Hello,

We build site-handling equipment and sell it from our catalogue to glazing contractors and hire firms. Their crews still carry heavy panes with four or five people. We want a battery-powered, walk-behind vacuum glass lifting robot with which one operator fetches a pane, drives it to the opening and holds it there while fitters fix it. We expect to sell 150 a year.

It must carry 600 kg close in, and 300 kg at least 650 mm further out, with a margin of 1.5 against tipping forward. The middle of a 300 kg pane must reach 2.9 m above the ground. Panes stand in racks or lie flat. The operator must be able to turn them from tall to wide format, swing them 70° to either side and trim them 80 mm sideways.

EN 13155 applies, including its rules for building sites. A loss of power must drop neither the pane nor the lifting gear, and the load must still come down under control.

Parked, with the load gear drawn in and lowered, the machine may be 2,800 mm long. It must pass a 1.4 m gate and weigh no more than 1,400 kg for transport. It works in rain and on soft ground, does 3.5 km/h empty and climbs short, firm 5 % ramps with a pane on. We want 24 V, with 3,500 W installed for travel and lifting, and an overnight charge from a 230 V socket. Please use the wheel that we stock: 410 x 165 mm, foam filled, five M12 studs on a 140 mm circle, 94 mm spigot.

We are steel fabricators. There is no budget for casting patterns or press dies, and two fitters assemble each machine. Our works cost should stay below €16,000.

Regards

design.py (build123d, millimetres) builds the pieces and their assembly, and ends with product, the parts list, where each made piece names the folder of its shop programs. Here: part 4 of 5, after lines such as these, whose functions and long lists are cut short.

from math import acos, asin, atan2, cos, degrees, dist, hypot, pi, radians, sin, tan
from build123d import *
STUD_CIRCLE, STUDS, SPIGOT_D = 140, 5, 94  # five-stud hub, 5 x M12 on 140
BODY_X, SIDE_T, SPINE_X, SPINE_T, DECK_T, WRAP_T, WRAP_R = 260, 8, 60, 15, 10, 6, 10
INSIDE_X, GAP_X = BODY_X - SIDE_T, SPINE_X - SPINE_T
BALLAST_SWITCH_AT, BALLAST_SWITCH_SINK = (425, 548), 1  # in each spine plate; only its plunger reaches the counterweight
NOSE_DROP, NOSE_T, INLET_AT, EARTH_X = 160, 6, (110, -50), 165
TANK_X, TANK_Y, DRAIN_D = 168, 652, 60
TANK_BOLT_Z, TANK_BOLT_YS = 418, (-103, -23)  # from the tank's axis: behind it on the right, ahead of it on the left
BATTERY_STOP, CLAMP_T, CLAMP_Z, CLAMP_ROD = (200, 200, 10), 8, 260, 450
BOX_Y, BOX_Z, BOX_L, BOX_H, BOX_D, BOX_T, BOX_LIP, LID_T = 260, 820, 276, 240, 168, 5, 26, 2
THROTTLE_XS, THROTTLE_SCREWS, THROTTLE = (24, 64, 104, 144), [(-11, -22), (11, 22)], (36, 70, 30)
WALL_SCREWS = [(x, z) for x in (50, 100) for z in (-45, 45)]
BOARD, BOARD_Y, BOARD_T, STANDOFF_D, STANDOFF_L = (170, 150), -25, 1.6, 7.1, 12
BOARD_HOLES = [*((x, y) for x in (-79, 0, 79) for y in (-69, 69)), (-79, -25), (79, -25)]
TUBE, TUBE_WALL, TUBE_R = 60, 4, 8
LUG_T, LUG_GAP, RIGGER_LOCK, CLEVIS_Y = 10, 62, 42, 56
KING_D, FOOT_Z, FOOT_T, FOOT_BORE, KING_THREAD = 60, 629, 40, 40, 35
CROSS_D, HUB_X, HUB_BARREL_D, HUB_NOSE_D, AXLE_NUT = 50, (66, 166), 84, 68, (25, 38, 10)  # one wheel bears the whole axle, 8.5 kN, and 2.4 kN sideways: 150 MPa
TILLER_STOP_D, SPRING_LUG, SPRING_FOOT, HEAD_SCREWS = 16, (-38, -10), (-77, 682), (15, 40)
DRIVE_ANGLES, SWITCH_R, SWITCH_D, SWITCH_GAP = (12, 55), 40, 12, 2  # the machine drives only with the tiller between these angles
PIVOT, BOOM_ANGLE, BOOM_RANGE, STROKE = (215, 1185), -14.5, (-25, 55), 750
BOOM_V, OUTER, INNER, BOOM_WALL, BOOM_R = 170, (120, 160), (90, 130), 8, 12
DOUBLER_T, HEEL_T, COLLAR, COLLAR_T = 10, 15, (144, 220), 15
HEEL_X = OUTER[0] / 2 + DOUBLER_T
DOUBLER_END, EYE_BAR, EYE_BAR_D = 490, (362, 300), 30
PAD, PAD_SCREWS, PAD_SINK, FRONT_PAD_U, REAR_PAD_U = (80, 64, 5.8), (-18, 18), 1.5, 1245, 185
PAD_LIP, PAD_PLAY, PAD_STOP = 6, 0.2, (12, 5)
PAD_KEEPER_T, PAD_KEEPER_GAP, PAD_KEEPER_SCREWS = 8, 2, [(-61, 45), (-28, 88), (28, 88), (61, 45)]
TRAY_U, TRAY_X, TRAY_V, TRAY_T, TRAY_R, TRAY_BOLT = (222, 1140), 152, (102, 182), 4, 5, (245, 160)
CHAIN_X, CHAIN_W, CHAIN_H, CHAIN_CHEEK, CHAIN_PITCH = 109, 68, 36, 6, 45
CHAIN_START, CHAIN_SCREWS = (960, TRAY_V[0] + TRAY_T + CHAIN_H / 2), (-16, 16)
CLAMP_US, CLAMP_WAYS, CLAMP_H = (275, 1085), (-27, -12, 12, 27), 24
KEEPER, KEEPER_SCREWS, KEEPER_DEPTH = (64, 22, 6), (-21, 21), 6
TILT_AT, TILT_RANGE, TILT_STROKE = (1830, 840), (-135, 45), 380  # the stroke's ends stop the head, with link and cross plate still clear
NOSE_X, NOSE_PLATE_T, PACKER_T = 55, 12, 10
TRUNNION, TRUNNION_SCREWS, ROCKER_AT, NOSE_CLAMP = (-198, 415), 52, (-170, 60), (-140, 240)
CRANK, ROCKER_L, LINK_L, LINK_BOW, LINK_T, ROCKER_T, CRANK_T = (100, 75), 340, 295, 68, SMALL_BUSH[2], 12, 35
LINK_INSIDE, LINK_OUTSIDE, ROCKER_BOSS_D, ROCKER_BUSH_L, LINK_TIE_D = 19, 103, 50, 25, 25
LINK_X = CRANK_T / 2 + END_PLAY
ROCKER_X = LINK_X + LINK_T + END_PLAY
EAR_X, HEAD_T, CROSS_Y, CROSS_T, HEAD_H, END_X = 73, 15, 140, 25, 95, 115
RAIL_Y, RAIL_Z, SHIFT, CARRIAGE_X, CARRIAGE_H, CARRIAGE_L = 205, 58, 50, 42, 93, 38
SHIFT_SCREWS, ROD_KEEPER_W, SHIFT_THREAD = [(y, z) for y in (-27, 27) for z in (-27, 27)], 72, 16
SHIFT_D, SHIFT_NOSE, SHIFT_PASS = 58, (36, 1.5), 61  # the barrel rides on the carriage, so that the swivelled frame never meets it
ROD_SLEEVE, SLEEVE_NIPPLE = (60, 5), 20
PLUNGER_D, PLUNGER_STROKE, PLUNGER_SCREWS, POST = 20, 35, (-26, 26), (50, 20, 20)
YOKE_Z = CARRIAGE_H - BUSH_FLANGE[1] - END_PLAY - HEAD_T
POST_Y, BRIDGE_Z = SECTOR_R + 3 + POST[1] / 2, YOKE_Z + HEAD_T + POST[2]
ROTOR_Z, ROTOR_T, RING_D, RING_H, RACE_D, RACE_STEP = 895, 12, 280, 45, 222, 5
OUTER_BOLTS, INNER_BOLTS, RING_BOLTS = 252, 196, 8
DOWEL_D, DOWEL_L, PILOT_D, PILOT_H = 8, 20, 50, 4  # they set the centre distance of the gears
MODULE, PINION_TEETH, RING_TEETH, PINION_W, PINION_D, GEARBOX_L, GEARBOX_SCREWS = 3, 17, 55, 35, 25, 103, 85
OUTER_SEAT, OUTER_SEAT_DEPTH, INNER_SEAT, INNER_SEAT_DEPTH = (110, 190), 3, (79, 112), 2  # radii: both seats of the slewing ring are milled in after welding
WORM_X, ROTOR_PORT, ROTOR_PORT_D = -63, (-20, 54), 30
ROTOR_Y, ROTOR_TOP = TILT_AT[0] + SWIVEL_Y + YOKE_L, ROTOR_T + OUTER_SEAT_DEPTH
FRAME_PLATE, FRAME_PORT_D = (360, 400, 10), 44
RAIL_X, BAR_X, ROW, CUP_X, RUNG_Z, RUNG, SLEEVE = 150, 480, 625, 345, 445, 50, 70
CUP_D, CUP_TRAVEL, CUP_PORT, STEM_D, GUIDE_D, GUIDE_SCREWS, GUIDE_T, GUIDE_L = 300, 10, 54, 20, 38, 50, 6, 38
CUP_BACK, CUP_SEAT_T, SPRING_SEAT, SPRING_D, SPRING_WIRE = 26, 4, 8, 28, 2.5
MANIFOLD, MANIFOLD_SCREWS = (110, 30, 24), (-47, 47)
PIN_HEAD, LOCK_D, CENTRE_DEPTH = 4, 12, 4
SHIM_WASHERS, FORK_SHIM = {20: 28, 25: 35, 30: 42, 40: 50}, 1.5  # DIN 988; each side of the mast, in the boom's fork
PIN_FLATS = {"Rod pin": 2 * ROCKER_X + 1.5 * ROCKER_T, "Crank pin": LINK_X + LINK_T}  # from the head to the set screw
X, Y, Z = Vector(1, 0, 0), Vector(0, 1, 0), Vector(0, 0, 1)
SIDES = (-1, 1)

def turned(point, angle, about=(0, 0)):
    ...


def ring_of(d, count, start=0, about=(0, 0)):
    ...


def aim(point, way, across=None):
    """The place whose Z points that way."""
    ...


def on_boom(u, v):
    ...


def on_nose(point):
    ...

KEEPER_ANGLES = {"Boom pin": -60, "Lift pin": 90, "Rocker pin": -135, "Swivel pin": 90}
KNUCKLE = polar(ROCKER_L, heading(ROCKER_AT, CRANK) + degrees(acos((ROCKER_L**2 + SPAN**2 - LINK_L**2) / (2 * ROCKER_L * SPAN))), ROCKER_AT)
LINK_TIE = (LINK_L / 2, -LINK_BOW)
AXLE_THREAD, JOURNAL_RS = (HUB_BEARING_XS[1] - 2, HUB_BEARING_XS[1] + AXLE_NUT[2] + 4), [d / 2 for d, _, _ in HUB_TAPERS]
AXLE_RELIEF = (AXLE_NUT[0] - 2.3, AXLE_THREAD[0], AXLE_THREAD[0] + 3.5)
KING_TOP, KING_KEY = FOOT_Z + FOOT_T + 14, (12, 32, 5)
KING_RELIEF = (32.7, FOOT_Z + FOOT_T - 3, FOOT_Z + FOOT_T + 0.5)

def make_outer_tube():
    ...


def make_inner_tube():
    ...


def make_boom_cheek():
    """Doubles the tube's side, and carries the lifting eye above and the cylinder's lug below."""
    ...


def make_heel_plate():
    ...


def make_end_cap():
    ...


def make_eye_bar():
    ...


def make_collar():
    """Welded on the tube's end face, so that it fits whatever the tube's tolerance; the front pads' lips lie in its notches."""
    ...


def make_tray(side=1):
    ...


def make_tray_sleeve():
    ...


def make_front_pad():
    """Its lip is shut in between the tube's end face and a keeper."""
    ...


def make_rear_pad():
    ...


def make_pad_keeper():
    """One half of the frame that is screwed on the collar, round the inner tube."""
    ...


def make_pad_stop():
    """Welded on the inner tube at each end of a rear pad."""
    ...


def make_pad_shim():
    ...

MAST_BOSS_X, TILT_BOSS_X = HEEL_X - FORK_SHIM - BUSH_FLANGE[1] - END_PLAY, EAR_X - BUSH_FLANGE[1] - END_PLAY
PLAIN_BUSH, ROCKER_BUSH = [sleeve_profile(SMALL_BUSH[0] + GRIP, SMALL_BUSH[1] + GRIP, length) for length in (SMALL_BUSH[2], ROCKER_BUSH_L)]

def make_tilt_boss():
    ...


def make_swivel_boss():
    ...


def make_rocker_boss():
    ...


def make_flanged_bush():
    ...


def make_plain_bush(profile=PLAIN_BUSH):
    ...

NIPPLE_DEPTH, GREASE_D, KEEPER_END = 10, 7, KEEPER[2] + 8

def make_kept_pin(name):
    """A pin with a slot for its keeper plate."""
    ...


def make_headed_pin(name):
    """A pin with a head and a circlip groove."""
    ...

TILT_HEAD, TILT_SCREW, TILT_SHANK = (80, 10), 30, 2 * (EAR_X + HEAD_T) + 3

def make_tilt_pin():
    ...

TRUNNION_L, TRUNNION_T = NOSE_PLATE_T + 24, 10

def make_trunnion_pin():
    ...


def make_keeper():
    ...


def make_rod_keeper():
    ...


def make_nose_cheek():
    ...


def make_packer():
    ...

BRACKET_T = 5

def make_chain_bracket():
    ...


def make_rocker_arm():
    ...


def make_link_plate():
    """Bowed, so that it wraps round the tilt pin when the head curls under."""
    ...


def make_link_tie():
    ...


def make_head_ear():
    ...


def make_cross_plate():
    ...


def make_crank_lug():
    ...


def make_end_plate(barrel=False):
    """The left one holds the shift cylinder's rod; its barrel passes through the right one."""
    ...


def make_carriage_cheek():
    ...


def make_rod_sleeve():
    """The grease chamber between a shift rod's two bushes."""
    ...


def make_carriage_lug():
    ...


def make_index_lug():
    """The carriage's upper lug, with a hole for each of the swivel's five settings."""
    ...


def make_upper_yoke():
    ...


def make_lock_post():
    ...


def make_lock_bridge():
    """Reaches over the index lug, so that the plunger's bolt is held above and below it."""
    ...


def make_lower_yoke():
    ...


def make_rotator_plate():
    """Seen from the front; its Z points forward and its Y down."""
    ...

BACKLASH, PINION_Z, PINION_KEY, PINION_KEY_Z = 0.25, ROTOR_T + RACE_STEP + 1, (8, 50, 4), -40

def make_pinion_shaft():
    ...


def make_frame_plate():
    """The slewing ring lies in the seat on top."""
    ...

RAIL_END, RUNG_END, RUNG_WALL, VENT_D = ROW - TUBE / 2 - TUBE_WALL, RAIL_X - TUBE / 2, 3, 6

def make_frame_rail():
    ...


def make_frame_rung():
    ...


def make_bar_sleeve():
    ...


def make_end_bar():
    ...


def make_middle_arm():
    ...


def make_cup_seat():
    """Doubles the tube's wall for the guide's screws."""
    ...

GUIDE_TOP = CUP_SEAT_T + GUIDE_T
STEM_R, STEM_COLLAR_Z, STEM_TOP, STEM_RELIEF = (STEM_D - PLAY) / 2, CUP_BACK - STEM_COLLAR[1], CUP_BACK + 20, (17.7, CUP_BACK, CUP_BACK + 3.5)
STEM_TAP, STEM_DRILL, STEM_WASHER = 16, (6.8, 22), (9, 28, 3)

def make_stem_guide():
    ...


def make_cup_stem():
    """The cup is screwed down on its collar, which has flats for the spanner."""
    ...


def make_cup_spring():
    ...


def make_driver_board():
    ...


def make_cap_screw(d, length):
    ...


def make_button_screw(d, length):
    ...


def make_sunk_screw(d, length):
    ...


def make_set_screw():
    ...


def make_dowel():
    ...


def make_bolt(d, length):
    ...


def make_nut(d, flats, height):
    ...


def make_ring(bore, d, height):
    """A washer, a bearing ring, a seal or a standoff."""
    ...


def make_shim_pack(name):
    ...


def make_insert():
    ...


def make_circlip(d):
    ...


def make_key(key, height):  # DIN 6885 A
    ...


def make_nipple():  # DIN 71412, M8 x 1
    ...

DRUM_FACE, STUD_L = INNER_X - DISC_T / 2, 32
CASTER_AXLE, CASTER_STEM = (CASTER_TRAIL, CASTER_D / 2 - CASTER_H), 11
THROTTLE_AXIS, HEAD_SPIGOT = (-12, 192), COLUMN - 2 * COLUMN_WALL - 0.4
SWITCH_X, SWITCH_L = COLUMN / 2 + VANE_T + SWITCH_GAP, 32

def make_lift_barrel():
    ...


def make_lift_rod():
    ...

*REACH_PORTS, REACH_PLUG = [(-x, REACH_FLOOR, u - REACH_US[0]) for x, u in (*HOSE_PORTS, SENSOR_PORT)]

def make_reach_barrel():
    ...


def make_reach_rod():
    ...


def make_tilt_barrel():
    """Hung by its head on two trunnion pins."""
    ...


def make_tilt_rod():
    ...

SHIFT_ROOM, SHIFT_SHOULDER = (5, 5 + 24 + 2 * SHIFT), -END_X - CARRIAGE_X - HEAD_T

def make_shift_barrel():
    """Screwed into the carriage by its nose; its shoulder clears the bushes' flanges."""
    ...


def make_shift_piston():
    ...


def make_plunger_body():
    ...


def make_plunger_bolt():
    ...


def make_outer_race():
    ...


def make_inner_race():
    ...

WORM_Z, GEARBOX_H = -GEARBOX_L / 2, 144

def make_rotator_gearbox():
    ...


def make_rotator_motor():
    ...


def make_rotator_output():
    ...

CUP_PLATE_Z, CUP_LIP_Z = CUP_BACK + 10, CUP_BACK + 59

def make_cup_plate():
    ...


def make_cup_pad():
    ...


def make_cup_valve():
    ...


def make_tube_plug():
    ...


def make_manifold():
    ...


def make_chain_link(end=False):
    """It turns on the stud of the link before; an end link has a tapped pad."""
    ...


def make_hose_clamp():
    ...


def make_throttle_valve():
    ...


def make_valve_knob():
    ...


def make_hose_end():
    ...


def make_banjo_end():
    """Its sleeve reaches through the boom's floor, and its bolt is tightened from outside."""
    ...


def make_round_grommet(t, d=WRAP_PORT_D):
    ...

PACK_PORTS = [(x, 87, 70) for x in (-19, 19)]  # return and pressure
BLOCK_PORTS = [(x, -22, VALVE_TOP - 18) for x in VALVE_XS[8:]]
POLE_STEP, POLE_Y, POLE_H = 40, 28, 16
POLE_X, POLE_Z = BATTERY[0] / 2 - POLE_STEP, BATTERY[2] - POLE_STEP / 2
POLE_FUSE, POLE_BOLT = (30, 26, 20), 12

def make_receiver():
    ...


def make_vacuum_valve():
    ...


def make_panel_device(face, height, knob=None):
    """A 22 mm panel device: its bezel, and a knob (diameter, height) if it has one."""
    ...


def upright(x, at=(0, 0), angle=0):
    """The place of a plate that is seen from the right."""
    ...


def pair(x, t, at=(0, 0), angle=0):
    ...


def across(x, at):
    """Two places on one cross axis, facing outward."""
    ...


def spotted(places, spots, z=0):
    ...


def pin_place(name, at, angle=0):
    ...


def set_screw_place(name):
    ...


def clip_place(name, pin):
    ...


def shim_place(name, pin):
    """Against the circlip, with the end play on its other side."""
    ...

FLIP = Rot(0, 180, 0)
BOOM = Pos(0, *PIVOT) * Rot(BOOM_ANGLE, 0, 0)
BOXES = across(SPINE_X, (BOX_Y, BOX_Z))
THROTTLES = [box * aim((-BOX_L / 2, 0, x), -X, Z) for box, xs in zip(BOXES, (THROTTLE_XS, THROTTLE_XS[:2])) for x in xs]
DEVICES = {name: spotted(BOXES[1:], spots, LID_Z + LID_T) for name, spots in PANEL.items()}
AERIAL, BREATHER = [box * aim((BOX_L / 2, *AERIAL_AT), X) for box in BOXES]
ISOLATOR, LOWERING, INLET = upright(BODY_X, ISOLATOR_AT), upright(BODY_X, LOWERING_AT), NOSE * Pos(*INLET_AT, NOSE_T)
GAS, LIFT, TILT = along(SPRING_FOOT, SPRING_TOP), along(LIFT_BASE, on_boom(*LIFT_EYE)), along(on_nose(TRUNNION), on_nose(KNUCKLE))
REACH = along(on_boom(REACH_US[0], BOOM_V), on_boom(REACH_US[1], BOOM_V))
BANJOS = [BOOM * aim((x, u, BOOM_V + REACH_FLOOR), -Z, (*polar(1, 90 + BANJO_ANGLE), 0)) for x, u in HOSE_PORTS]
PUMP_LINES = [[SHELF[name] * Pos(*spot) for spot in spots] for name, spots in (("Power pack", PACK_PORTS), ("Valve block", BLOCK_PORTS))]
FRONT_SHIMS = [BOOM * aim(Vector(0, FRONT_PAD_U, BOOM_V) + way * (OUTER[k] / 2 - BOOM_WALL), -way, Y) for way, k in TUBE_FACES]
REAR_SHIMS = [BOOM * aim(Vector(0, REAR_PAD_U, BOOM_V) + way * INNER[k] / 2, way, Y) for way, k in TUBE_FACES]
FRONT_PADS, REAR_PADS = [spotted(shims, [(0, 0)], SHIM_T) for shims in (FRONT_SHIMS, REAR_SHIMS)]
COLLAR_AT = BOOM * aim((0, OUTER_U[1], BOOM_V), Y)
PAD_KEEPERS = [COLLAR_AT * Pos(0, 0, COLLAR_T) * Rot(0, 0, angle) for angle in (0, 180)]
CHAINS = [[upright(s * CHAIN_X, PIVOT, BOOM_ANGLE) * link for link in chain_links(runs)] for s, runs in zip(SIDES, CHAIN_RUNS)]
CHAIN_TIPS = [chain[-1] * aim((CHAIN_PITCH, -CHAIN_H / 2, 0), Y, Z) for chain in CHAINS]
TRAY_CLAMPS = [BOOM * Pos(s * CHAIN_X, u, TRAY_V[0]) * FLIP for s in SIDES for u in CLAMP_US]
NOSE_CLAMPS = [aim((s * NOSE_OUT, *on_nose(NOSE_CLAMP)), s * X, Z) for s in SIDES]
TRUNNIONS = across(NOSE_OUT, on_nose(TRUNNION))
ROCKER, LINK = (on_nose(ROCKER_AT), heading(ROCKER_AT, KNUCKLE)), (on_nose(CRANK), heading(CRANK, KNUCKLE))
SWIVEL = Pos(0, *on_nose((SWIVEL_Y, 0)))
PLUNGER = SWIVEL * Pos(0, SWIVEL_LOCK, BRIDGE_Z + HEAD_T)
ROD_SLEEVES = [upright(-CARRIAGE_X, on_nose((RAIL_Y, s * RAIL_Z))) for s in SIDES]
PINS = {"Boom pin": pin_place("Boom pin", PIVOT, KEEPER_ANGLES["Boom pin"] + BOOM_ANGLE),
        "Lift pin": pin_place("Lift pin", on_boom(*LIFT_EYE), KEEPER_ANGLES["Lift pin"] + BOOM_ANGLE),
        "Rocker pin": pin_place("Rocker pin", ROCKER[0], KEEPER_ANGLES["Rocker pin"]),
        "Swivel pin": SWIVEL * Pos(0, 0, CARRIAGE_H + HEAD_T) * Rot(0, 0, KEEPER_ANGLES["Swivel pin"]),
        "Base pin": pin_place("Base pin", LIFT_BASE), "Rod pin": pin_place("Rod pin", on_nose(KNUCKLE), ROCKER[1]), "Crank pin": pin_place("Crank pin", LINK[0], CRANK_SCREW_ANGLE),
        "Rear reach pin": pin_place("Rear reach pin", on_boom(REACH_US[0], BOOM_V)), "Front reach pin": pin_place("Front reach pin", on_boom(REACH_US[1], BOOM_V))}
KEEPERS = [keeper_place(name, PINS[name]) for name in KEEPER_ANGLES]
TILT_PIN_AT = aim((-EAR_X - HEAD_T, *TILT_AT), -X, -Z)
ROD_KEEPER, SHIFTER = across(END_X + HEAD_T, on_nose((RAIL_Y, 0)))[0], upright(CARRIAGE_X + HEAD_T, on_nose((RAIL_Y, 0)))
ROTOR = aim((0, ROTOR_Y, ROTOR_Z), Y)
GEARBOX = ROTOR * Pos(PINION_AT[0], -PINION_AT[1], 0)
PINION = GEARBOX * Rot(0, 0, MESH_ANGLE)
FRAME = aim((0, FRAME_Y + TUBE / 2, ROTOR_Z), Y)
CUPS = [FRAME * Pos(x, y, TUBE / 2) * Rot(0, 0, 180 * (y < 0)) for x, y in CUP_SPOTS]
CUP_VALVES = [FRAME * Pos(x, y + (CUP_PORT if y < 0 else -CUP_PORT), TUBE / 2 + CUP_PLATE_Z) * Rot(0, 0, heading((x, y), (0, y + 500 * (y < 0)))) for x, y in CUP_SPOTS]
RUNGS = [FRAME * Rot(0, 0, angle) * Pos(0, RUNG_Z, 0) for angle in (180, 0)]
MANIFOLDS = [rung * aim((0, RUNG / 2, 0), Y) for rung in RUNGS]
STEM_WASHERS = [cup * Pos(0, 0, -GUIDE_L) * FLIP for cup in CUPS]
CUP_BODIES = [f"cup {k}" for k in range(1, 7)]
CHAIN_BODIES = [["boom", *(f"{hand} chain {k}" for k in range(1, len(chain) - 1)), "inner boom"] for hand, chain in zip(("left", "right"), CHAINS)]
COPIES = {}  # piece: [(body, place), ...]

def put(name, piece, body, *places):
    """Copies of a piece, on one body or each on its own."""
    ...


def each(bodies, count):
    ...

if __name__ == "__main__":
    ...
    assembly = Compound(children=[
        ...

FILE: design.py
        *put("Standoff", make_ring(4, STANDOFF_D, STANDOFF_L), "chassis", *spotted([BOXES[0] * Pos(BOARD_Y, 0, 0)], BOARD_HOLES)),  # Standoff
        *put("Driver board", make_driver_board(), "chassis", BOXES[0] * Pos(BOARD_Y, 0, STANDOFF_L)),  # Driver board
        *put("Board screw", make_cap_screw(4, 8), "chassis", *spotted([BOXES[0] * Pos(BOARD_Y, 0, 0)], BOARD_HOLES, STANDOFF_L + BOARD_T)),  # Board screw
        *put("Receiver", make_receiver(), "chassis", BOXES[0] * aim((BOX_L / 2 - BOX_T, 0, 75), -X, Z)),  # Receiver
        *put("Aerial", make_panel_device(50, 14), "chassis", AERIAL),  # Aerial
        *put("Breather", make_panel_device(30, 8), "chassis", BREATHER),  # Breather
        *put("Vacuum valve", make_vacuum_valve(), "chassis", *[BOXES[1] * aim((BOX_L / 2 - BOX_T, y, 75), -X, Z) for y in (-45, 45)]),  # Vacuum valve
        *put("Wall screw", make_button_screw(5, 12), "chassis", *[box * aim((BOX_L / 2, y, z), X) for box in BOXES for z, y in WALL_SCREWS]),  # Wall screw
        *put("Stop button", make_panel_device(30, 6, (40, 20)), "chassis", *DEVICES["Stop button"]),  # Stop button
        *put("Key switch", make_panel_device(30, 10, (20, 16)), "chassis", *DEVICES["Key switch"]),  # Key switch
        *put("Alarm", make_panel_device(30, 16), "chassis", *DEVICES["Alarm"]),  # Alarm
        *put("Vacuum gauge", make_panel_device(63, 24), "chassis", *DEVICES["Vacuum gauge"]),  # Vacuum gauge
        *put("Battery meter", make_panel_device(56, 12), "chassis", *DEVICES["Battery meter"]),  # Battery meter
        *put("Panel nut", make_nut(22, 27, 6), "chassis", *[p * Pos(0, 0, -LID_T) * FLIP for ps in DEVICES.values() for p in ps], ISOLATOR, INLET * Pos(0, 0, -NOSE_T) * FLIP,
             *[p * Pos(0, 0, -BOX_T) * FLIP for p in (AERIAL, BREATHER)], LOWERING * Pos(0, 0, -SIDE_T) * FLIP),  # Panel nut
        *put("Throttle valve", make_throttle_valve(), "chassis", *THROTTLES),  # Throttle valve
        *put("Valve knob", make_valve_knob(), "chassis", *spotted(THROTTLES, [(0, 0)], THROTTLE[2])),  # Valve knob
        *put("Valve screw", make_cap_screw(5, 35), "chassis", *spotted(THROTTLES, THROTTLE_SCREWS, THROTTLE[2])),  # Valve screw
        *put("Hose end", make_hose_end(), "chassis", *[valve * aim((0, s * THROTTLE[1] / 2, THROTTLE[2] / 2), s * Y) for valve in THROTTLES for s in SIDES], *PUMP_LINES[0], *PUMP_LINES[1]),  # Hose end

        *put("Outer tube", make_outer_tube(), "boom", BOOM * Pos(0, 0, BOOM_V)),  # Outer tube
        *put("Boom cheek", make_boom_cheek(), "boom", *pair(OUTER[0] / 2, DOUBLER_T, PIVOT, BOOM_ANGLE)),  # Boom cheek
        *put("Heel plate", make_heel_plate(), "boom", *pair(HEEL_X, HEEL_T, PIVOT, BOOM_ANGLE)),  # Heel plate
        *put("End cap", make_end_cap(), "boom", BOOM * Rot(0, 0, 90)),  # End cap
        *put("Eye bar", make_eye_bar(), "boom", upright(-HEEL_X, on_boom(*EYE_BAR))),  # Eye bar
        *put("Collar", make_collar(), "boom", COLLAR_AT),  # Collar
        *put("Left tray", make_tray(-1), "boom", BOOM),  # Left tray
        *put("Right tray", make_tray(1), "boom", BOOM),  # Right tray
        *put("Tray sleeve", make_tray_sleeve(), "boom", *across(HEEL_X, on_boom(*TRAY_BOLT))),  # Tray sleeve
        *put("Tray bolt", make_bolt(8, 90), "boom", *across(TRAY_X, on_boom(*TRAY_BOLT))),  # Tray bolt
        *put("Pad shim", make_pad_shim(), each(["boom", "inner boom"], 4), *FRONT_SHIMS, *REAR_SHIMS),  # Pad shim
        *put("Front pad", make_front_pad(), "boom", *FRONT_PADS),  # Front pad
        *put("Pad insert", make_insert(), "boom", *spotted(FRONT_PADS, [(u, 0) for u in PAD_SCREWS])),  # Pad insert
        *put("Front pad screw", make_cap_screw(5, 12), "boom", *[shim * Pos(u, 0, -BOOM_WALL) * FLIP for shim in FRONT_SHIMS for u in PAD_SCREWS]),  # Front pad screw
        *put("Pad keeper", make_pad_keeper(), "boom", *PAD_KEEPERS),  # Pad keeper
        *put("Pad keeper screw", make_sunk_screw(8, 20), "boom", *spotted(PAD_KEEPERS, PAD_KEEPER_SCREWS, PAD_KEEPER_T)),  # Pad keeper screw
        *put("Inner tube", make_inner_tube(), "inner boom", BOOM * Pos(0, 0, BOOM_V)),  # Inner tube
        *put("Pad stop", make_pad_stop(), "inner boom", *spotted(REAR_SHIMS, [(s * (PAD[0] + PAD_PLAY + PAD_STOP[0]) / 2, 0) for s in SIDES])),  # Pad stop
        *put("Rear pad", make_rear_pad(), "inner boom", *REAR_PADS),  # Rear pad
        *put("Rear pad screw", make_sunk_screw(6, 12), "inner boom", *spotted(REAR_PADS, [(u, 0) for u in PAD_SCREWS], PAD[2] - PAD_SINK)),  # Rear pad screw
        *put("Packer", make_packer(), "inner boom", *pair(INNER[0] / 2, PACKER_T, PIVOT, BOOM_ANGLE)),  # Packer
        *put("Nose cheek", make_nose_cheek(), "inner boom", *pair(NOSE_X, NOSE_PLATE_T, TILT_AT)),  # Nose cheek
        *put("Tilt boss", make_tilt_boss(), "inner boom", upright(-TILT_BOSS_X, TILT_AT)),  # Tilt boss
        *put("Chain bracket", make_chain_bracket(), "inner boom", CHAIN_TIPS[0] * FLIP, CHAIN_TIPS[1] * Pos(0, 0, -BRACKET_T)),  # Chain bracket
        *put("Chain link", make_chain_link(), [body for bodies in CHAIN_BODIES for body in bodies[1:-1]], *[link for chain in CHAINS for link in chain[1:-1]]),  # Chain link
        *put("Chain end", make_chain_link(end=True), 2 * ["boom", "inner boom"], *[end for chain in CHAINS for end in (chain[0] * Rot(180, 0, 0), chain[-1])]),  # Chain end
        *put("Chain root screw", make_button_screw(6, 10), "boom", *[BOOM * Pos(s * CHAIN_X + x, CHAIN_START[0] - CHAIN_PITCH / 2, TRAY_V[0]) * FLIP for s in SIDES for x in CHAIN_SCREWS]),  # Chain root screw
        *put("Chain tip screw", make_button_screw(6, 12), "inner boom", *[tip * Pos(x, -CHAIN_PITCH / 2, -BRACKET_T) * FLIP for tip in CHAIN_TIPS for x in CHAIN_SCREWS]),  # Chain tip screw
        *put("Hose clamp", make_hose_clamp(), 4 * ["boom"] + 2 * ["inner boom"], *TRAY_CLAMPS, *NOSE_CLAMPS),  # Hose clamp
        *put("Hose clamp screw", make_cap_screw(6, 35), "inner boom", *spotted(NOSE_CLAMPS, [(0, 0)], CLAMP_H)),  # Hose clamp screw
        *put("Tray clamp screw", make_cap_screw(6, 40), "boom", *spotted(TRAY_CLAMPS, [(0, 0)], CLAMP_H)),  # Tray clamp screw
        *put("Tray clamp nut", make_nut(6, 10, 7), "boom", *[clamp * Pos(0, 0, -TRAY_T) * FLIP for clamp in TRAY_CLAMPS]),  # Tray clamp nut

        *put("Lift barrel", make_lift_barrel(), "lift barrel", LIFT),  # Lift barrel
        *put("Lift rod", make_lift_rod(), "lift rod", LIFT),  # Lift rod
        *put("Reach barrel", make_reach_barrel(), "boom", REACH),  # Reach barrel
        *put("Reach rod", make_reach_rod(), "inner boom", REACH),  # Reach rod
        *put("Banjo end", make_banjo_end(), "boom", *BANJOS),  # Banjo end
        *put("Tilt barrel", make_tilt_barrel(), "tilt barrel", TILT),  # Tilt barrel
        *put("Tilt rod", make_tilt_rod(), "tilt rod", TILT),  # Tilt rod
        *put("Trunnion pin", make_trunnion_pin(), "inner boom", *TRUNNIONS),  # Trunnion pin
        *put("Trunnion screw", make_cap_screw(8, 20), "inner boom", *spotted(TRUNNIONS, ring_of(TRUNNION_SCREWS, 4, 45), TRUNNION_T)),  # Trunnion screw
        *put("Rocker arm", make_rocker_arm(), "rocker", *pair(ROCKER_X, ROCKER_T, *ROCKER)),  # Rocker arm
        *put("Rocker boss", make_rocker_boss(), "rocker", upright(0.5 - NOSE_X, ROCKER[0])),  # Rocker boss
        *put("Link plate", make_link_plate(), "link", *pair(LINK_X, LINK_T, *LINK)),  # Link plate
        *put("Link tie", make_link_tie(), "link", upright(-LINK_X - LINK_T, turned(LINK_TIE, LINK[1], LINK[0]))),  # Link tie
        *put("Rocker bush", make_plain_bush(ROCKER_BUSH), "rocker", *across(NOSE_X - 0.5 - ROCKER_BUSH_L, ROCKER[0])),  # Rocker bush
        *put("Plain bush", make_plain_bush(), "link", *across(LINK_X, LINK[0]), *across(LINK_X, on_nose(KNUCKLE))),  # Plain bush
        *put("Flanged bush", make_flanged_bush(), each(["chassis", "inner boom", "carriage", "carriage", "yoke"], 2), *across(MAST_BOSS_X, PIVOT), *across(TILT_BOSS_X, TILT_AT),
             *[p for s in SIDES for p in across(CARRIAGE_X + HEAD_T, on_nose((RAIL_Y, s * RAIL_Z)))], *[SWIVEL * aim((0, 0, s * (YOKE_Z + HEAD_T)), s * Z) for s in SIDES]),  # Flanged bush
        *put("Boom pin", make_kept_pin("Boom pin"), "boom", PINS["Boom pin"]),  # Boom pin
        *put("Fork shims", make_ring(40, SHIM_WASHERS[40], FORK_SHIM), "boom", *across(HEEL_X - FORK_SHIM, PIVOT)),  # Fork shims
        *put("Lift pin", make_kept_pin("Lift pin"), "boom", PINS["Lift pin"]),  # Lift pin
        *put("Rocker pin", make_kept_pin("Rocker pin"), "inner boom", PINS["Rocker pin"]),  # Rocker pin
        *put("Swivel pin", make_kept_pin("Swivel pin"), "carriage", PINS["Swivel pin"]),  # Swivel pin
        *put("Keeper", make_keeper(), ["boom", "boom", "inner boom", "carriage"], *KEEPERS),  # Keeper
        *put("Keeper screw", make_cap_screw(8, 16), each(["boom", "boom", "inner boom", "carriage"], 2), *spotted(KEEPERS, [(0, y) for y in KEEPER_SCREWS], KEEPER[2])),  # Keeper screw
        *put("Tilt pin", make_tilt_pin(), "head", TILT_PIN_AT),  # Tilt pin
        *put("Tilt pin screw", make_cap_screw(8, 20), "head", TILT_PIN_AT * Pos(TILT_SCREW, 0, TILT_HEAD[1])),  # Tilt pin screw
        *put("Grease nipple", make_nipple(), ["boom", "boom", "inner boom", "carriage", "head", "rocker", "head", *each(["inner boom", "carriage"], 2)],
             *[PINS[n] * Pos(0, 0, KEEPER_END) for n in KEEPER_ANGLES], TILT_PIN_AT * Pos(0, 0, TILT_HEAD[1]), *[PINS[n] * Pos(0, 0, PIN_HEAD) for n in PIN_FLATS],
             *spotted(TRUNNIONS, [(0, 0)], TRUNNION_T), *[sleeve * aim((ROD_SLEEVE[0] / 2, 0, SLEEVE_NIPPLE), X) for sleeve in ROD_SLEEVES]),  # Grease nipple
        *put("Base pin", make_headed_pin("Base pin"), "chassis", PINS["Base pin"]),  # Base pin
        *put("Base shims", make_shim_pack("Base pin"), "chassis", shim_place("Base pin", PINS["Base pin"])),  # Base shims
        *put("Base clip", make_circlip(40), "chassis", clip_place("Base pin", PINS["Base pin"])),  # Base clip
        *put("Rear reach pin", make_headed_pin("Rear reach pin"), "boom", PINS["Rear reach pin"]),  # Rear reach pin
        *put("Front reach pin", make_headed_pin("Front reach pin"), "inner boom", PINS["Front reach pin"]),  # Front reach pin
        *put("Reach shims", make_shim_pack("Rear reach pin"), ["boom", "inner boom"], *[shim_place(n, PINS[n]) for n in ("Rear reach pin", "Front reach pin")]),  # Reach shims
        *put("Reach clip", make_circlip(25), ["boom", "inner boom"], *[clip_place(n, PINS[n]) for n in ("Rear reach pin", "Front reach pin")]),  # Reach clip
        *put("Rod pin", make_headed_pin("Rod pin"), "rocker", PINS["Rod pin"]),  # Rod pin
        *put("Crank pin", make_headed_pin("Crank pin"), "head", PINS["Crank pin"]),  # Crank pin
        *put("Link shims", make_shim_pack("Rod pin"), ["rocker", "head"], *[shim_place(n, PINS[n]) for n in PIN_FLATS]),  # Link shims
        *put("Link clip", make_circlip(30), ["rocker", "head"], *[clip_place(n, PINS[n]) for n in PIN_FLATS]),  # Link clip
        *put("Set screw", make_set_screw(), ["rocker", "head"], *[set_screw_place(n) for n in PIN_FLATS]),  # Set screw

        *put("Cross plate", make_cross_plate(), "head", aim((0, *on_nose((CROSS_Y + CROSS_T, 0))), -Y)),  # Cross plate
        *put("Head ear", make_head_ear(), "head", *pair(EAR_X, HEAD_T, TILT_AT)),  # Head ear
        *put("Crank lug", make_crank_lug(), "head", upright(-CRANK_T / 2, TILT_AT)),  # Crank lug
        *put("End plate", make_end_plate(), "head", upright(-END_X - HEAD_T, TILT_AT)),  # End plate
        *put("Barrel plate", make_end_plate(barrel=True), "head", upright(END_X, TILT_AT)),  # Barrel plate
        *put("Shift rod", make_kept_pin("Shift rod"), "head", *[pin_place("Shift rod", on_nose((RAIL_Y, s * RAIL_Z)), -90 * s) for s in SIDES]),  # Shift rod
        *put("Rod keeper", make_rod_keeper(), "head", ROD_KEEPER),  # Rod keeper
        *put("Shift barrel", make_shift_barrel(), "carriage", SHIFTER),  # Shift barrel
        *put("Shift piston", make_shift_piston(), "head", SHIFTER),  # Shift piston
        *put("Shift screw", make_cap_screw(8, 20), "head", *spotted([ROD_KEEPER], SHIFT_SCREWS, KEEPER[2])),  # Shift screw
        *put("Carriage cheek", make_carriage_cheek(), "carriage", *pair(CARRIAGE_X, HEAD_T, TILT_AT)),  # Carriage cheek
        *put("Rod sleeve", make_rod_sleeve(), "carriage", *ROD_SLEEVES),  # Rod sleeve
        *put("Carriage lug", make_carriage_lug(), "carriage", SWIVEL * Pos(0, 0, -CARRIAGE_H - HEAD_T)),  # Carriage lug
        *put("Index lug", make_index_lug(), "carriage", SWIVEL * Pos(0, 0, CARRIAGE_H)),  # Index lug
        *put("Lock post", make_lock_post(), "yoke", SWIVEL * Pos(0, POST_Y, YOKE_Z + HEAD_T)),  # Lock post
        *put("Lock bridge", make_lock_bridge(), "yoke", SWIVEL * Pos(0, 0, BRIDGE_Z)),  # Lock bridge
        *put("Plunger body", make_plunger_body(), "yoke", PLUNGER),  # Plunger body
        *put("Plunger bolt", make_plunger_bolt(), "swivel lock", PLUNGER),  # Plunger bolt
        *put("Plunger screw", make_cap_screw(6, 20), "yoke", *spotted([PLUNGER], [(0, y) for y in PLUNGER_SCREWS], 8)),  # Plunger screw
        *put("Swivel boss", make_swivel_boss(), "yoke", SWIVEL * Pos(0, 0, -YOKE_Z - HEAD_T)),  # Swivel boss
        *put("Upper yoke", make_upper_yoke(), "yoke", SWIVEL * Pos(0, 0, YOKE_Z)),  # Upper yoke
        *put("Lower yoke", make_lower_yoke(), "yoke", SWIVEL * Pos(0, 0, -YOKE_Z - HEAD_T)),  # Lower yoke
        *put("Rotator plate", make_rotator_plate(), "yoke", ROTOR),  # Rotator plate
        *put("Rotator grommet", make_round_grommet(ROTOR_TOP, ROTOR_PORT_D), "yoke", ROTOR * Pos(ROTOR_PORT[0], -ROTOR_PORT[1], ROTOR_TOP)),  # Rotator grommet
        *put("Rotator gearbox", make_rotator_gearbox(), "yoke", GEARBOX),  # Rotator gearbox
        *put("Rotator motor", make_rotator_motor(), "yoke", GEARBOX * aim((WORM_X, GEARBOX_H / 2 + 10, WORM_Z), Y)),  # Rotator motor
        *put("Rotator output", make_rotator_output(), "pinion", PINION),  # Rotator output
        *put("Gearbox screw", make_sunk_screw(8, 30), "yoke", *spotted([GEARBOX], ring_of(GEARBOX_SCREWS, 4, 45), ROTOR_TOP)),  # Gearbox screw
        *put("Pinion shaft", make_pinion_shaft(), "pinion", PINION),  # Pinion shaft
        *put("Pinion key", make_key(PINION_KEY, 7), "pinion", PINION * Pos(PINION_D / 2 - PINION_KEY[2], 0, PINION_KEY_Z)),  # Pinion key
        *put("Pinion washer", make_ring(10.5, 35, 4), "pinion", PINION * Pos(0, 0, -GEARBOX_L) * FLIP),  # Pinion washer
        *put("Pinion screw", make_cap_screw(10, 20), "pinion", PINION * Pos(0, 0, -GEARBOX_L - 4) * FLIP),  # Pinion screw
        *put("Outer race", make_outer_race(), "yoke", ROTOR),  # Outer race
        *put("Inner race", make_inner_race(), "frame", ROTOR),  # Inner race
        *put("Race dowel", make_dowel(), each(["yoke", "frame"], 2), *spotted([ROTOR], ring_of(OUTER_BOLTS, 2), ROTOR_T - DOWEL_L / 2),
             *spotted([ROTOR], ring_of(INNER_BOLTS, 2), ROTOR_T + RING_H - DOWEL_L / 2)),  # Race dowel
        *put("Outer race screw", make_cap_screw(10, 40), "yoke", *spotted([ROTOR], ring_of(OUTER_BOLTS, RING_BOLTS, 22.5), ROTOR_T + RING_H - RACE_STEP - 11)),  # Outer race screw
        *put("Inner race screw", make_cap_screw(10, 25), "frame", *spotted([FRAME], ring_of(INNER_BOLTS, RING_BOLTS, 22.5), -TUBE / 2)),  # Inner race screw

        *put("Frame plate", make_frame_plate(), "frame", FRAME * Pos(0, 0, -TUBE / 2) * FLIP),  # Frame plate

        *put("Frame grommet", make_round_grommet(FRAME_PLATE[2] + INNER_SEAT_DEPTH, FRAME_PORT_D), "frame", FRAME * Pos(0, 0, -TUBE / 2)),  # Frame grommet
        *put("Frame rail", make_frame_rail(), "frame", *[FRAME * Pos(s * RAIL_X, 0, 0) * Rot(0, 0, 90) for s in SIDES]),  # Frame rail
        *put("Frame rung", make_frame_rung(), "frame", *RUNGS),  # Frame rung
        *put("Bar sleeve", make_bar_sleeve(), "frame", *spotted([FRAME], [(s * RAIL_X, t * (RAIL_END + SLEEVE / 2)) for t in SIDES for s in SIDES])),  # Bar sleeve
        *put("End bar", make_end_bar(), "frame", *spotted([FRAME], [(0, s * ROW) for s in SIDES])),  # End bar
        *put("Middle arm", make_middle_arm(), "frame", FRAME * Rot(0, 0, 180), FRAME),  # Middle arm
        *put("Tube plug", make_tube_plug(), "frame", *[FRAME * aim((s * BAR_X, row * ROW, 0), s * X) for row in (-1, 0, 1) for s in SIDES]),  # Tube plug
        *put("Cup seat", make_cup_seat(), "frame", *CUPS),  # Cup seat
        *put("Stem guide", make_stem_guide(), "frame", *CUPS),  # Stem guide
        *put("Guide screw", make_cap_screw(6, 14), "frame", *spotted(CUPS, ring_of(GUIDE_SCREWS, 4, 45), GUIDE_TOP)),  # Guide screw
        *put("Cup stem", make_cup_stem(), CUP_BODIES, *CUPS),  # Cup stem
        *put("Stem washer", make_ring(*STEM_WASHER), CUP_BODIES, *STEM_WASHERS),  # Stem washer
        *put("Stem screw", make_button_screw(8, 16), CUP_BODIES, *spotted(STEM_WASHERS, [(0, 0)], STEM_WASHER[2])),  # Stem screw
        *put("Cup spring", make_cup_spring(), "frame", *spotted(CUPS, [(0, 0)], -SPRING_SEAT)),  # Cup spring
        *put("Cup plate", make_cup_plate(), CUP_BODIES, *CUPS),  # Cup plate
        *put("Cup pad", make_cup_pad(), CUP_BODIES, *CUPS),  # Cup pad
        *put("Cup valve", make_cup_valve(), CUP_BODIES, *CUP_VALVES),  # Cup valve
        *put("Manifold", make_manifold(), "frame", *MANIFOLDS),  # Manifold
        *put("Manifold screw", make_button_screw(5, 30), "frame", *spotted(MANIFOLDS, [(x, 0) for x in MANIFOLD_SCREWS], MANIFOLD[2])),  # Manifold screw
    ])

    # ------------------------------------------------------------ what it is made of

    ORANGE, BLACK, ZINC, CHROME = "#f2661a paint", "#20262a paint", "zinc steel", "chrome"
    S355, S235, DC01, ALLOY, C45, FREE = "structural steel S355", "mild steel S235", "steel DC01", "alloy steel 42CrMo4", "steel C45", "free-cutting steel 11SMnPb30"

    def made(material, finish, names):
        return {name: {"folder": name.lower().replace(" ", "_"), "material": material, "finish": finish} for name in names.split(", ")}

    def bought(name, finish, grams, material="steel", threads=()):
        return {"bought": name, "finish": finish, "grams": grams, "material": material, **({"threads": list(threads)} if threads else {})}

    def standard(sizes, finish=ZINC):
        return {name: {"bought": size, "finish": finish} for size, names in sizes.items() for name in names.split(", ")}

    def thread(male, d, pitch, start, way, length):
        return {"male": male, "d": d, "pitch": pitch, "from": list(start), "to": list(Vector(start) + way * length)}

    def oil_ports(spots, way):
        return [thread(False, 13.16, 1.337, spot, way, 13) for spot in spots]

    TRANSAXLE = "transaxle for dual wheels with motor 24 V 1500 W, gearbox 1:50 with differential, spring brake 10 N m, 50 mm half shafts, 2500 kg axle load"
    WHEEL, CASTER, GRIP_UNIT = "foam-filled wheel 410 x 165, 5 x 140", "swivel caster 90 mm polyurethane, M12 stem", "tiller head 24 V with butterfly throttle, belly button and key switch"
    LIFTER = "hydraulic cylinder 80/45 x 500, bushed eyes, with counterbalance valve, pull valve for lowering, stroke and pressure sensors, 16 MPa"
    REACHER = "hydraulic cylinder 60/40 x 750 with holding valve, 8 MPa relief on its push and stroke sensor, 16 MPa"
    TILTER, SHIFT_UNIT = "hydraulic cylinder 80/40 x 380, bushed head trunnion and eye, with double holding valve and stroke sensor, 16 MPa", "hydraulic cylinder 50/25 x 100, nose thread M36 x 1.5, both ports on its cap, 16 MPa"
    ROTATOR, RING = "helical worm gearbox size 63, 1:300, with 24 V 250 W 1600 rpm brake motor and geared end switches", "slewing ring bearing 280, internal gear module 3, 55 teeth, with dowel holes"
    PACK, CUP, NEEDLE = "hydraulic power pack 24 V 2000 W, 5 L/min at 16 MPa, 12 L", "vacuum cup 300 mm, white silicone on an aluminium plate", "throttle valve G1/4, 25 MPa"
    CHAIN, GAS_UNIT = "cable drag chain 25 x 56, pitch 45, with end links", "gas spring 8/18, 50 stroke, 700 N"
    PLUNGER_UNIT = "spring-loaded indexing plunger 20 x 35, flanged, hardened bolt"
    BEZEL = [thread(True, 22, 1.5, (0, 0, 0), -Z, 16)]
    PIECES = {
        **made(S355, ORANGE, "Floor plate, Sill, Spine plate, Left side plate, Right side plate, Cross member, Deck plate, Tail plate, Haunch plate, Mast boss, Kingpin housing, Stop block, Bulkhead, Nose plate, Axle pad, "
                             "Ledge, Battery tray, Battery stop, Clevis back, Clevis lug, Clevis stop, Outrigger arm, Arm cap, Caster pad, Outer tube, Boom cheek, Heel plate, Eye bar, Collar, "
                             "Link plate, Link tie, Cross plate, Head ear, Crank lug, End plate, Barrel plate, Carriage cheek, Rod sleeve, Carriage lug, Index lug, Swivel boss, Upper yoke, Lower yoke, Lock post, Lock bridge, Rotator plate, "
                             "Frame plate, Frame rail, Frame rung, Bar sleeve, End bar, Middle arm, Cup seat"),
        "Arm boss": {"folder": "knee_boss", "material": S355, "finish": ORANGE},
        **made(S235, ORANGE, "Keel weight, Battery hatch, Mast back, Mast front, End cap, Left tray, Right tray, Tray sleeve"),
        **made(S355, BLACK, "Inner flange, Spacer tube, Outer flange, Kingpin, Cross axle, Tiller foot, Tiller cheek, Switch cheek, Tiller stop, Tiller column, Knee boss, Spring lug, Switch vane, "
                            "Inner tube, Pad stop, Packer, Nose cheek, Tilt boss, Chain bracket, Rocker arm, Rocker boss"),
        **made(S235, BLACK, "Counterweight, Shelf, Battery clamp, Spring sleeve, Mast box, Box end"),
        **made(DC01, BLACK, "Hood top, Hood crown, Hood slope, Hood nose, Plain lid, Panel lid"),
        **made(DC01, ZINC, "Pad shim"),
        **made(C45, BLACK, "Rear hub"),
        **made(S235, ZINC, "Keeper, Rod keeper"),
        **made(S355, ZINC, "Pad keeper"),
        **made(FREE, ZINC, "Seal ring, Stem guide"),
        **made(ALLOY, ZINC, "Boom pin, Lift pin, Rocker pin, Swivel pin, Base pin, Rear reach pin, Front reach pin, Rod pin, Crank pin, Hinge pin, Lock pin"),
        **made(ALLOY, "blackened steel", "Tilt pin, Trunnion pin, Pinion shaft"),
        **made(ALLOY, CHROME, "Shift rod, Cup stem"),
        **made("stainless steel 304", "stainless steel", "Cup spring"),
        **made("phosphor bronze", "bronze", "Flanged bush, Plain bush, Rocker bush"),
        **made("acetal (POM)", "white plastic", "Front pad, Rear pad"),
        **made("foam", "black rubber", "Lid gasket"),
        **made("FR4", "green", "Driver board"),
        # Screws are of class 8.8 or better; each one in a tapped hole, and the cup stems and casters, are set with thread-locking compound.
        **standard({"ISO4017 M16x220": "Weight bolt", "ISO4017 M12x30": "Saddle bolt", "ISO4017 M12x20": "Wheel bolt", "ISO4017 M10x20": "Tank bolt", "ISO4017 M8x90": "Tray bolt",
                    "ISO4032 M12x1.25": "Wheel nut", "ISO7040 M8": "Spring nut, Clamp nut", "ISO7040 M6": "Tray clamp nut",
                    "ISO4762 M10x40": "Outer race screw", "ISO4762 M10x25": "Inner race screw", "ISO4762 M10x20": "Pinion screw", "ISO4762 M8x95": "Spring foot screw",
                    "ISO4762 M8x30": "Spring top screw", "ISO4762 M8x20": "Trunnion screw, Tilt pin screw, Shelf screw, Shift screw", "ISO4762 M8x16": "Box screw, Keeper screw",
                    "ISO4762 M8x14": "Pack screw", "ISO4762 M6x40": "Tray clamp screw", "ISO4762 M6x35": "Hose clamp screw", "ISO4762 M6x20": "Plunger screw",
                    "ISO4762 M6x14": "Guide screw", "ISO4762 M6x12": "Unit screw", "ISO4762 M6x8": "Earth screw", "ISO4762 M5x12": "Front pad screw",
                    "ISO4762 M5x35": "Valve screw", "ISO4762 M4x8": "Board screw", "ISO7380 M8x16": "Head screw, Stem screw", "ISO4026 M6x16": "Set screw",
                    "ISO7380 M6x12": "Hood screw, Chain tip screw", "ISO7380 M6x10": "Chain root screw", "ISO7380 M5x12": "Wall screw, Lid screw", "ISO7380 M5x30": "Manifold screw",
                    "ISO10642 M8x30": "Gearbox screw", "ISO10642 M8x20": "Pad keeper screw", "ISO10642 M6x12": "Rear pad screw", "STANDOFF M4x12": "Standoff", "ISO2338 8x20": "Race dowel", "ISO7380 M4x8": "Clip screw"}),
        "Clamp rod": bought("threaded rod DIN 976 M8 x 450", ZINC, 145, threads=[thread(True, 8, 1.25, (0, 0, 0), Z, CLAMP_ROD)]),
        "Pad insert": bought("knurled press-in insert M5, countersunk", ZINC, 2, threads=[thread(False, 5, 0.8, (0, 0, 0), Z, PAD[2] - PAD_SINK)]),
        "Weight washer": bought("large washer ISO 7093 M16", ZINC, 40),
        "Stem washer": bought("extra large washer ISO 7094 M8", ZINC, 13),
        "Pinion washer": bought("shaft end washer 10.5 x 35 x 4", ZINC, 27),
        "Hinge clip": bought("circlip DIN 471 20", "blackened steel", 1.3), "Reach clip": bought("circlip DIN 471 25", "blackened steel", 1.9),
        "Link clip": bought("circlip DIN 471 30", "blackened steel", 3.3), "Base clip": bought("circlip DIN 471 40", "blackened steel", 6),
        "Hinge shims": bought("pack of shim washers DIN 988 20 x 28, 2 mm nominal", ZINC, 5), "Reach shims": bought("pack of shim washers DIN 988 25 x 35, 5 mm nominal", ZINC, 18),
        "Link shims": bought("pack of shim washers DIN 988 30 x 42, 2 mm nominal", ZINC, 11), "Base shims": bought("pack of shim washers DIN 988 40 x 50, 5 mm nominal", ZINC, 28),
        "Fork shims": bought("pack of hardened shim washers DIN 988 40 x 50, 1.5 mm nominal", "steel", 8),
        "Kingpin key": bought("parallel key DIN 6885 12 x 8 x 32", "steel", 22), "Pinion key": bought("parallel key DIN 6885 8 x 7 x 50", "steel", 21),
        "Kingpin nut": bought("self-locking shaft nut GUK M35 x 1.5", ZINC, 85, threads=[thread(False, KING_THREAD, 1.5, (0, 0, 0), Z, 11)]),
        "Axle nut": bought("self-locking shaft nut GUK M25 x 1.5", ZINC, 45, threads=[thread(False, AXLE_NUT[0], 1.5, (0, 0, 0), Z, AXLE_NUT[2])]),
        "Grease nipple": bought("grease nipple DIN 71412 M8 x 1", ZINC, 4, threads=[thread(True, 8, 1, (0, 0, 0), -Z, 5.5)]),
        "Panel nut": bought("panel nut M22 x 1.5", ZINC, 11, threads=[thread(False, 22, 1.5, (0, 0, 0), Z, 6)]),
        "Taper cup": bought("taper roller bearing 32009", "steel", 110), "Taper cone": bought("taper roller bearing 32009", "steel", 230),
        "Inner hub cup": bought("taper roller bearing 32008", "steel", 90), "Inner hub cone": bought("taper roller bearing 32008", "steel", 180),
        "Outer hub cup": bought("taper roller bearing 32006", "steel", 55), "Outer hub cone": bought("taper roller bearing 32006", "steel", 115),
        "Hub seal": bought("radial shaft seal 50 x 68 x 7", "black rubber", 20, "rubber NBR"),
        "Kingpin seal": bought("radial shaft seal 60 x 75 x 7", "black rubber", 20, "rubber NBR"),
        "Hub cap": bought("pressed steel hub cap 55 with knurled skirt", BLACK, 60),
        "Hose grommet": bought("oval grommet 130 x 34", "black rubber", 18, "rubber EPDM"), "Mast grommet": bought("grommet 44 x 6", "black rubber", 7, "rubber EPDM"),
        "Box grommet": bought("grommet 44 x 20", "black rubber", 13, "rubber EPDM"), "Frame grommet": bought("grommet 44 x 10", "black rubber", 9, "rubber EPDM"),
        "Rotator grommet": bought("grommet 30 x 12", "black rubber", 6, "rubber EPDM"), "Lead grommet": bought("grommet 30 x 8", "black rubber", 5, "rubber EPDM"),
        "Shelf grommet": bought("oval grommet 300 x 22", "black rubber", 28, "rubber EPDM"),
        "Cable clip": bought("saddle clip for 8 mm cable", BLACK, 3),
        "Tiller switch": bought("inductive proximity switch M12 x 1, 24 V, 4 mm range, normally open, with lock nut", "nickel", 25, "brass", [thread(True, SWITCH_D, 1, (0, 0, 0), Z, LUG_GAP / 2 + LUG_T - SWITCH_X)]),
        "Lowering knob": bought("pull knob M22 with Bowden cable and return spring", "red plastic", 90, "PA6", BEZEL),
        "Ballast switch": bought("sealed plunger switch M12 x 1, 24 V 1 A, normally open, with lock nut", "nickel", 25, "brass", [thread(True, SWITCH_D, 1, (0, 0, 0), Z, SPINE_T - BALLAST_SWITCH_SINK)]),
        "Plunger body": bought(PLUNGER_UNIT, "blackened steel", 330), "Plunger bolt": bought(PLUNGER_UNIT, "blackened steel", 290),
        "Fuse box": bought("fuse box 24 V, three separate ways of 20 A, with negative stud", "black plastic", 140, "PBT"),
        "Load limiter": bought("load moment limiter 24 V 3 W for three stroke sensors and a pressure sensor, with buzzer, six cut-out relays, creep and travel-stop outputs", "black plastic", 220, "ABS"),
        "Earth terminal": bought("ring terminal M6 with captive serrated washer", "tin", 2, "copper"),
        "Rotator controller": bought("four-quadrant speed controller 24 V 20 A with ramps, current limit, brake output and end switch inputs", "aluminium", 380, "aluminium"),
        "Transaxle": bought(TRANSAXLE, "grey paint", 30000, "cast iron"), "Traction motor": bought(TRANSAXLE, BLACK, 14000), "Traction brake": bought(TRANSAXLE, ZINC, 2500),
        "Half shaft": bought(TRANSAXLE, BLACK, 9000, threads=[thread(True, 12, 1.25, (*spot, DRUM_FACE + STUD_L), -Z, 24) for spot in ring_of(STUD_CIRCLE, STUDS)]),
        "Tyre": bought(WHEEL, "#2c2c2b rubber", 10000, "rubber NR"), "Rim": bought(WHEEL, "#c9ccce paint", 3600),
        "Caster stem": bought(CASTER, ZINC, 150, threads=[thread(True, 12, 1.75, (0, 0, 0), Z, CASTER_STEM)]), "Caster fork": bought(CASTER, BLACK, 330),
        "Caster wheel": bought(CASTER, "#eaa21c plastic", 480, "polyurethane on iron"),
        "Gas spring barrel": bought(GAS_UNIT, BLACK, 80), "Gas spring rod": bought(GAS_UNIT, CHROME, 45),
        "Tiller head": bought(GRIP_UNIT, "black plastic", 1700, "PA6-GF30", [thread(False, 8, 1.25, (HEAD_SPIGOT / 2, 0, -z), -X, 16) for z in HEAD_SCREWS]),
        "Head cover": bought(GRIP_UNIT, "#7d8a94 plastic", 90, "ABS"), "Head band": bought(GRIP_UNIT, "#f5834a plastic", 20, "ABS"),
        "Head key": bought(GRIP_UNIT, "nickel", 40, "brass"), "Belly button": bought(GRIP_UNIT, "#c8283c plastic", 70, "ABS"), "Throttle": bought(GRIP_UNIT, "#f5733c plastic", 120, "ABS"),
        "Battery": bought("lead-acid battery 12 V 120 Ah, AGM, front terminals", "dark grey plastic", 35000, "lead in ABS",
                          [thread(False, 8, 1.25, (POLE_X + POLE_H, s * POLE_Y, POLE_Z), -X, POLE_H) for s in SIDES]),
        "Pole fuse": bought("battery terminal cube fuse 200 A 58 V with insulated M8 bolt and cover", "red plastic", 60, "ceramic in PA6", [thread(True, 8, 1.25, (0, 0, 0), -Z, POLE_BOLT)]),
        "Power pack": bought(PACK, "aluminium", 5500, "aluminium", oil_ports(PACK_PORTS, -Z)), "Pump motor": bought(PACK, BLACK, 10000), "Oil tank": bought(PACK, "white plastic", 10500, "HDPE"),
        "Valve block": bought("valve block, proportional flow regulator 0.2 to 5 L/min and four 4/3 solenoid sections 24 V 20 W, 25 MPa", "aluminium", 8500, "aluminium", oil_ports(BLOCK_PORTS, -Z)),
        "Main contactor": bought("main contactor 24 V 200 A", "black plastic", 650),
        "Traction controller": bought("traction controller 24 V 150 A with brake output, and tiller switch, creep and inhibit inputs", "black plastic", 1100, "aluminium"),
        "Charger": bought("battery charger 230 V to 24 V 15 A, earthed, with mains fuse, thermal cut-out and drive inhibit", "aluminium", 2200, "aluminium"),
        "Vacuum pump": bought("diaphragm vacuum pump 24 V 40 W, 30 L/min", "aluminium", 1300, "aluminium"),
        "Vacuum tank": bought("vacuum reserve tank 4.5 L with check valve, filter and drain cock", BLACK, 2800, threads=[thread(False, 10, 1.5, (INSIDE_X - TANK_X, y, 0), -X, 12) for y in TANK_BOLT_YS]),
        "Vacuum valve": bought("latching 3/2 vacuum valve 24 V 5 W with grip and release coils, position contact and two vacuum switches", "aluminium", 480, "aluminium",
                               [thread(False, 5, 0.8, (x - 75, 0, 0), Z, 10) for x in (50, 100)]),
        "Receiver": bought("radio receiver 24 V, 13 relay outputs, a proportional output and a monitored 10 A stop relay", "#e8c21c plastic", 280, "ABS", [thread(False, 5, 0.8, (x - 75, z, 0), Z, 10) for x, z in WALL_SCREWS]),
        "Aerial": bought("puck aerial 433 MHz with its lead, M22", "black plastic", 60, "PC", BEZEL), "Breather": bought("membrane breather plug M22", "black plastic", 15, "PA6", BEZEL),
        "Remote": bought("radio remote, 14 buttons, speed dial and stop, with its own cells and a magnet back", "#e8c21c plastic", 320, "ABS"),
        "Isolator": bought("battery isolator switch 24 V 250 A", "red plastic", 180, "PA6", [thread(True, 22, 1.5, (0, 0, 12), -Z, 12 + SIDE_T)]), "Charging inlet": bought("charging inlet 230 V 10 A, three poles, with cap", "blue plastic", 60, "PA6", BEZEL),
        "Stop button": bought("emergency stop button 24 V 10 A", "red plastic", 60, "PA6", BEZEL), "Key switch": bought("key switch 24 V 20 A", CHROME, 70, "zinc", BEZEL),
        "Alarm": bought("flashing buzzer 6 to 30 V, 20 mA, push to test", "#f0a020 plastic", 25, "PC", BEZEL), "Vacuum gauge": bought("vacuum gauge 63 mm on an M22 bulkhead union", "stainless steel", 150, threads=BEZEL),
        "Battery meter": bought("battery meter 24 V", "black plastic", 70, "ABS", BEZEL),
        "Throttle valve": bought(NEEDLE, "blackened steel", 450, threads=[thread(False, 13.16, 1.337, (0, s * THROTTLE[1] / 2, THROTTLE[2] / 2), -s * Y, 13) for s in SIDES]),
        "Valve knob": bought(NEEDLE, "aluminium", 20, "aluminium"),
        "Hose end": bought("hose end G1/4 with adapter and crimped ferrule", "#b9b386 paint", 110, threads=[thread(True, 13.16, 1.337, (0, 0, 0), -Z, 10)]),
        "Banjo end": bought("banjo hose end G1/4 with long bolt, sleeve and bonded seals", "#b9b386 paint", 190, threads=[thread(True, 13.16, 1.337, (0, 0, 0), -Z, 10)]),
        "Hose clamp": bought("hose clamp, four ways of 12", "aluminium", 100, "aluminium"),
        "Chain link": bought(CHAIN, "black plastic", 26, "PA6-GF30"),
        "Chain end": bought(CHAIN, "black plastic", 36, "PA6-GF30", [thread(False, 6, 1, (CHAIN_PITCH / 2, -CHAIN_H / 2, z), Y, 7) for z in CHAIN_SCREWS]),
        "Lift barrel": bought(LIFTER, BLACK, 17000), "Lift rod": bought(LIFTER, CHROME, 12000),
        "Reach barrel": bought(REACHER, BLACK, 11500, threads=oil_ports(REACH_PORTS, Y)), "Reach rod": bought(REACHER, CHROME, 13000),
        "Tilt barrel": bought(TILTER, BLACK, 13000), "Tilt rod": bought(TILTER, CHROME, 6800),
        "Shift barrel": bought(SHIFT_UNIT, BLACK, 1400, threads=[thread(True, *SHIFT_NOSE, (0, 0, 0), -Z, HEAD_T)]),
        "Shift piston": bought(SHIFT_UNIT, CHROME, 1270, threads=[thread(True, SHIFT_THREAD, 2, (0, 0, SHIFT_SHOULDER), -Z, HEAD_T)]),
        "Rotator gearbox": bought(ROTATOR, ORANGE, 5400, "aluminium", [thread(False, 8, 1.25, (*spot, 0), -Z, 18) for spot in ring_of(GEARBOX_SCREWS, 4, 45)]),
        "Rotator motor": bought(ROTATOR, BLACK, 3600), "Rotator output": bought(ROTATOR, "steel", 600),
        "Outer race": bought(RING, "#f58a1f paint", 6400),
        "Inner race": bought(RING, "steel", 5000, threads=[thread(False, 10, 1.5, (*spot, ROTOR_T + RING_H), -Z, 20) for spot in ring_of(INNER_BOLTS, RING_BOLTS, 22.5)]),
        "Cup plate": bought(CUP, "aluminium", 850, "aluminium", [thread(False, STEM_D, 1.5, (0, 0, CUP_BACK), Z, 22), thread(False, 13.16, 1.337, (0, -CUP_PORT, CUP_PLATE_Z), Z, 12)]),
        "Cup pad": bought(CUP, "#f3f3ef plastic", 1480, "silicone"),
        "Cup valve": bought("elbow shut-off valve G1/4 for 8 mm tube", "nickel", 50, "brass", [thread(True, 13.16, 1.337, (0, 0, 0), Z, 9)]),
        "Tube plug": bought("ribbed tube plug 60 x 60", "black plastic", 25, "LDPE"),
        "Manifold": bought("vacuum manifold, one inlet and three outlets for 8 mm tube", BLACK, 190, "aluminium"),
    }

    PIECES["Kingpin"]["threads"] = [thread(True, KING_THREAD, 1.5, (0, 0, KING_TOP), -Z, KING_TOP - KING_RELIEF[2])]
    PIECES["Cross axle"]["threads"] = [thread(True, AXLE_NUT[0], 1.5, (0, 0, s * AXLE_THREAD[1]), -s * Z, AXLE_THREAD[1] - AXLE_RELIEF[2]) for s in SIDES]
    PIECES["Cup stem"]["threads"] = [thread(True, STEM_D, 1.5, (0, 0, STEM_TOP), -Z, STEM_TOP - STEM_RELIEF[2])]

    # ------------------------------------------------------------ how it is put together

    def named(text):
        """Copies from "Pin" (all of them) or "Pin 1 3", several with commas between."""
        out = []
        for item in text.split(", "):
            name = item.rstrip("0123456789 ")
            out += [f"{name}-{k}" for k in item[len(name):].split() or range(1, len(COPIES[name]) + 1)]
        return out

    def place_of(copy):
        name, _, k = copy.rpartition("-")
        return COPIES[name][int(k) - 1][1]

    def join(kind, *texts):
        """From "A > B": each of A to each of B; from "A = B": one by one."""
        out = []
        for text in texts:
            first, second = map(named, text.split(" > " if " > " in text else " = "))
            out += [[a, b, kind] for a, b in (((a, b) for a in first for b in second) if " > " in text else zip(first, second, strict=True))]
        return out

    def fit(text, way=None, travel=100):
        return {"put": [text] if text[0] == "@" else named(text), **({"from": list(way), "travel": travel} if way else {})}

    def outward(text, travel=150):
        """Left-hand copies come from the left, right-hand ones from the right."""
        return [{"put": [copy], "from": list(side * X), "travel": travel} for copy, side in zip(named(text), SIDES, strict=True)]

    def driven(text, travel=50, sign=1):
        """Screws, pins, plugs and bushes, each along its own axis."""
        steps = {}
        for copy in named(text):
            steps.setdefault(tuple(round(sign * v, 5) for v in place_of(copy).z_axis.direction), []).append(copy)
        return [{"put": copies, "from": list(way), "travel": travel} for way, copies in steps.items()]

    def group(name, *steps):
        return {"group": name, "steps": list(steps)}

    SIDE_PLATES = "Left side plate, Right side plate"
    JOINS = [
        *join("weld",  # MAG fillet and butt welds, before the powder coat; those behind the counterweights and batteries are dressed flush
              "Floor plate > Sill, Spine plate, Cross member, Battery tray, Battery stop", "Sill > Bulkhead", "Cross member > Ledge", "Spine plate > Sill, Keel weight, Deck plate, Tail plate, Haunch plate, Mast back, Mast front, Mast boss",
              "Deck plate > Kingpin housing, Tail plate", "Deck plate 2 > Stop block 1", "Bulkhead = Spine plate", f"Floor plate, Sill, Nose plate, Cross member > {SIDE_PLATES}",
              *[f"{piece} = {SIDE_PLATES}" for piece in ("Bulkhead", "Axle pad", "Ledge", "Clevis back")],
              "Clevis back 1 > Clevis lug 1 2, Clevis stop 1", "Clevis back 2 > Clevis lug 3 4, Clevis stop 2",
              "Hood top, Hood crown, Hood slope = Hood crown, Hood slope, Hood nose", "Spacer tube = Inner flange", "Spacer tube = Outer flange", "Kingpin > Cross axle",
              "Tiller cheek, Switch cheek > Tiller foot, Tiller stop", "Tiller column > Knee boss, Spring lug, Switch vane", "Outrigger arm = Arm boss", "Outrigger arm = Arm cap", "Outrigger arm = Caster pad",
              "Outer tube > Boom cheek, Collar, Left tray, Right tray", "Heel plate = Boom cheek", "Boom cheek > End cap, Eye bar", "Boom cheek = Left tray, Right tray",
              "Inner tube > Packer, Pad stop", "Packer = Nose cheek", "Nose cheek > Tilt boss", "Nose cheek = Chain bracket", "Rocker arm > Rocker boss", "Link plate > Link tie",
              "Cross plate > Head ear, Crank lug, End plate, Barrel plate", "Carriage cheek > Carriage lug, Index lug, Rod sleeve", "Carriage lug > Stop block 2", "Rotator plate, Swivel boss > Upper yoke, Lower yoke",
              "Lock post > Upper yoke, Lock bridge", "Mast box 1 1 2 2 = Box end",
              "Frame rail > Frame plate, Frame rung", "Frame rail = Middle arm", "Frame rail 1 2 1 2 = Bar sleeve", "End bar 1 1 2 2 = Bar sleeve", "End bar 1 1, Middle arm, End bar 2 2 = Cup seat"),
        *join("press", "Mast boss > Flanged bush 1 2", "Tilt boss > Flanged bush 3 4", "Carriage cheek 1 2 1 2, Swivel boss 1 1 = Flanged bush 5 6 7 8 9 10",
              "Rocker boss > Rocker bush", "Link plate 1 2 1 2 = Plain bush", "Kingpin housing > Taper cup, Kingpin seal", *[f"Rear hub = {piece}" for piece in ("Inner hub cup", "Outer hub cup", "Hub seal", "Hub cap")],
              "Front pad 1 1 2 2 3 3 4 4 = Pad insert", "Mast box 1 > Standoff", "Rotator plate 1 1, Frame plate 1 1 = Race dowel", "End bar 1 1, Middle arm, End bar 2 2 = Tube plug"),
        *join("snap", "Bulkhead = Hose grommet", "Mast back, Mast front = Mast grommet", "Spine plate = Box grommet", "Shelf > Shelf grommet, Lead grommet", "Rotator plate, Frame plate = Rotator grommet, Frame grommet", "Hinge pin = Hinge clip", "Base pin = Base clip",
              "Rear reach pin, Front reach pin = Reach clip", "Rod pin, Crank pin = Link clip"),
        *join("glue", "Mast box = Lid gasket"),
        *join("rests", "Floor plate > Battery"),  # they stand in their tray, under the shelf, drawn against the stop
        *join("magnet", "Right side plate > Remote"),
    ]

    def clips(text):
        """Each circlip goes on after its shim washers."""
        return [{"put": [copy], "from": list(-place_of(copy).z_axis.direction), "travel": 12} for copy in named(f"{text.replace('clip', 'shims')}, {text}")]
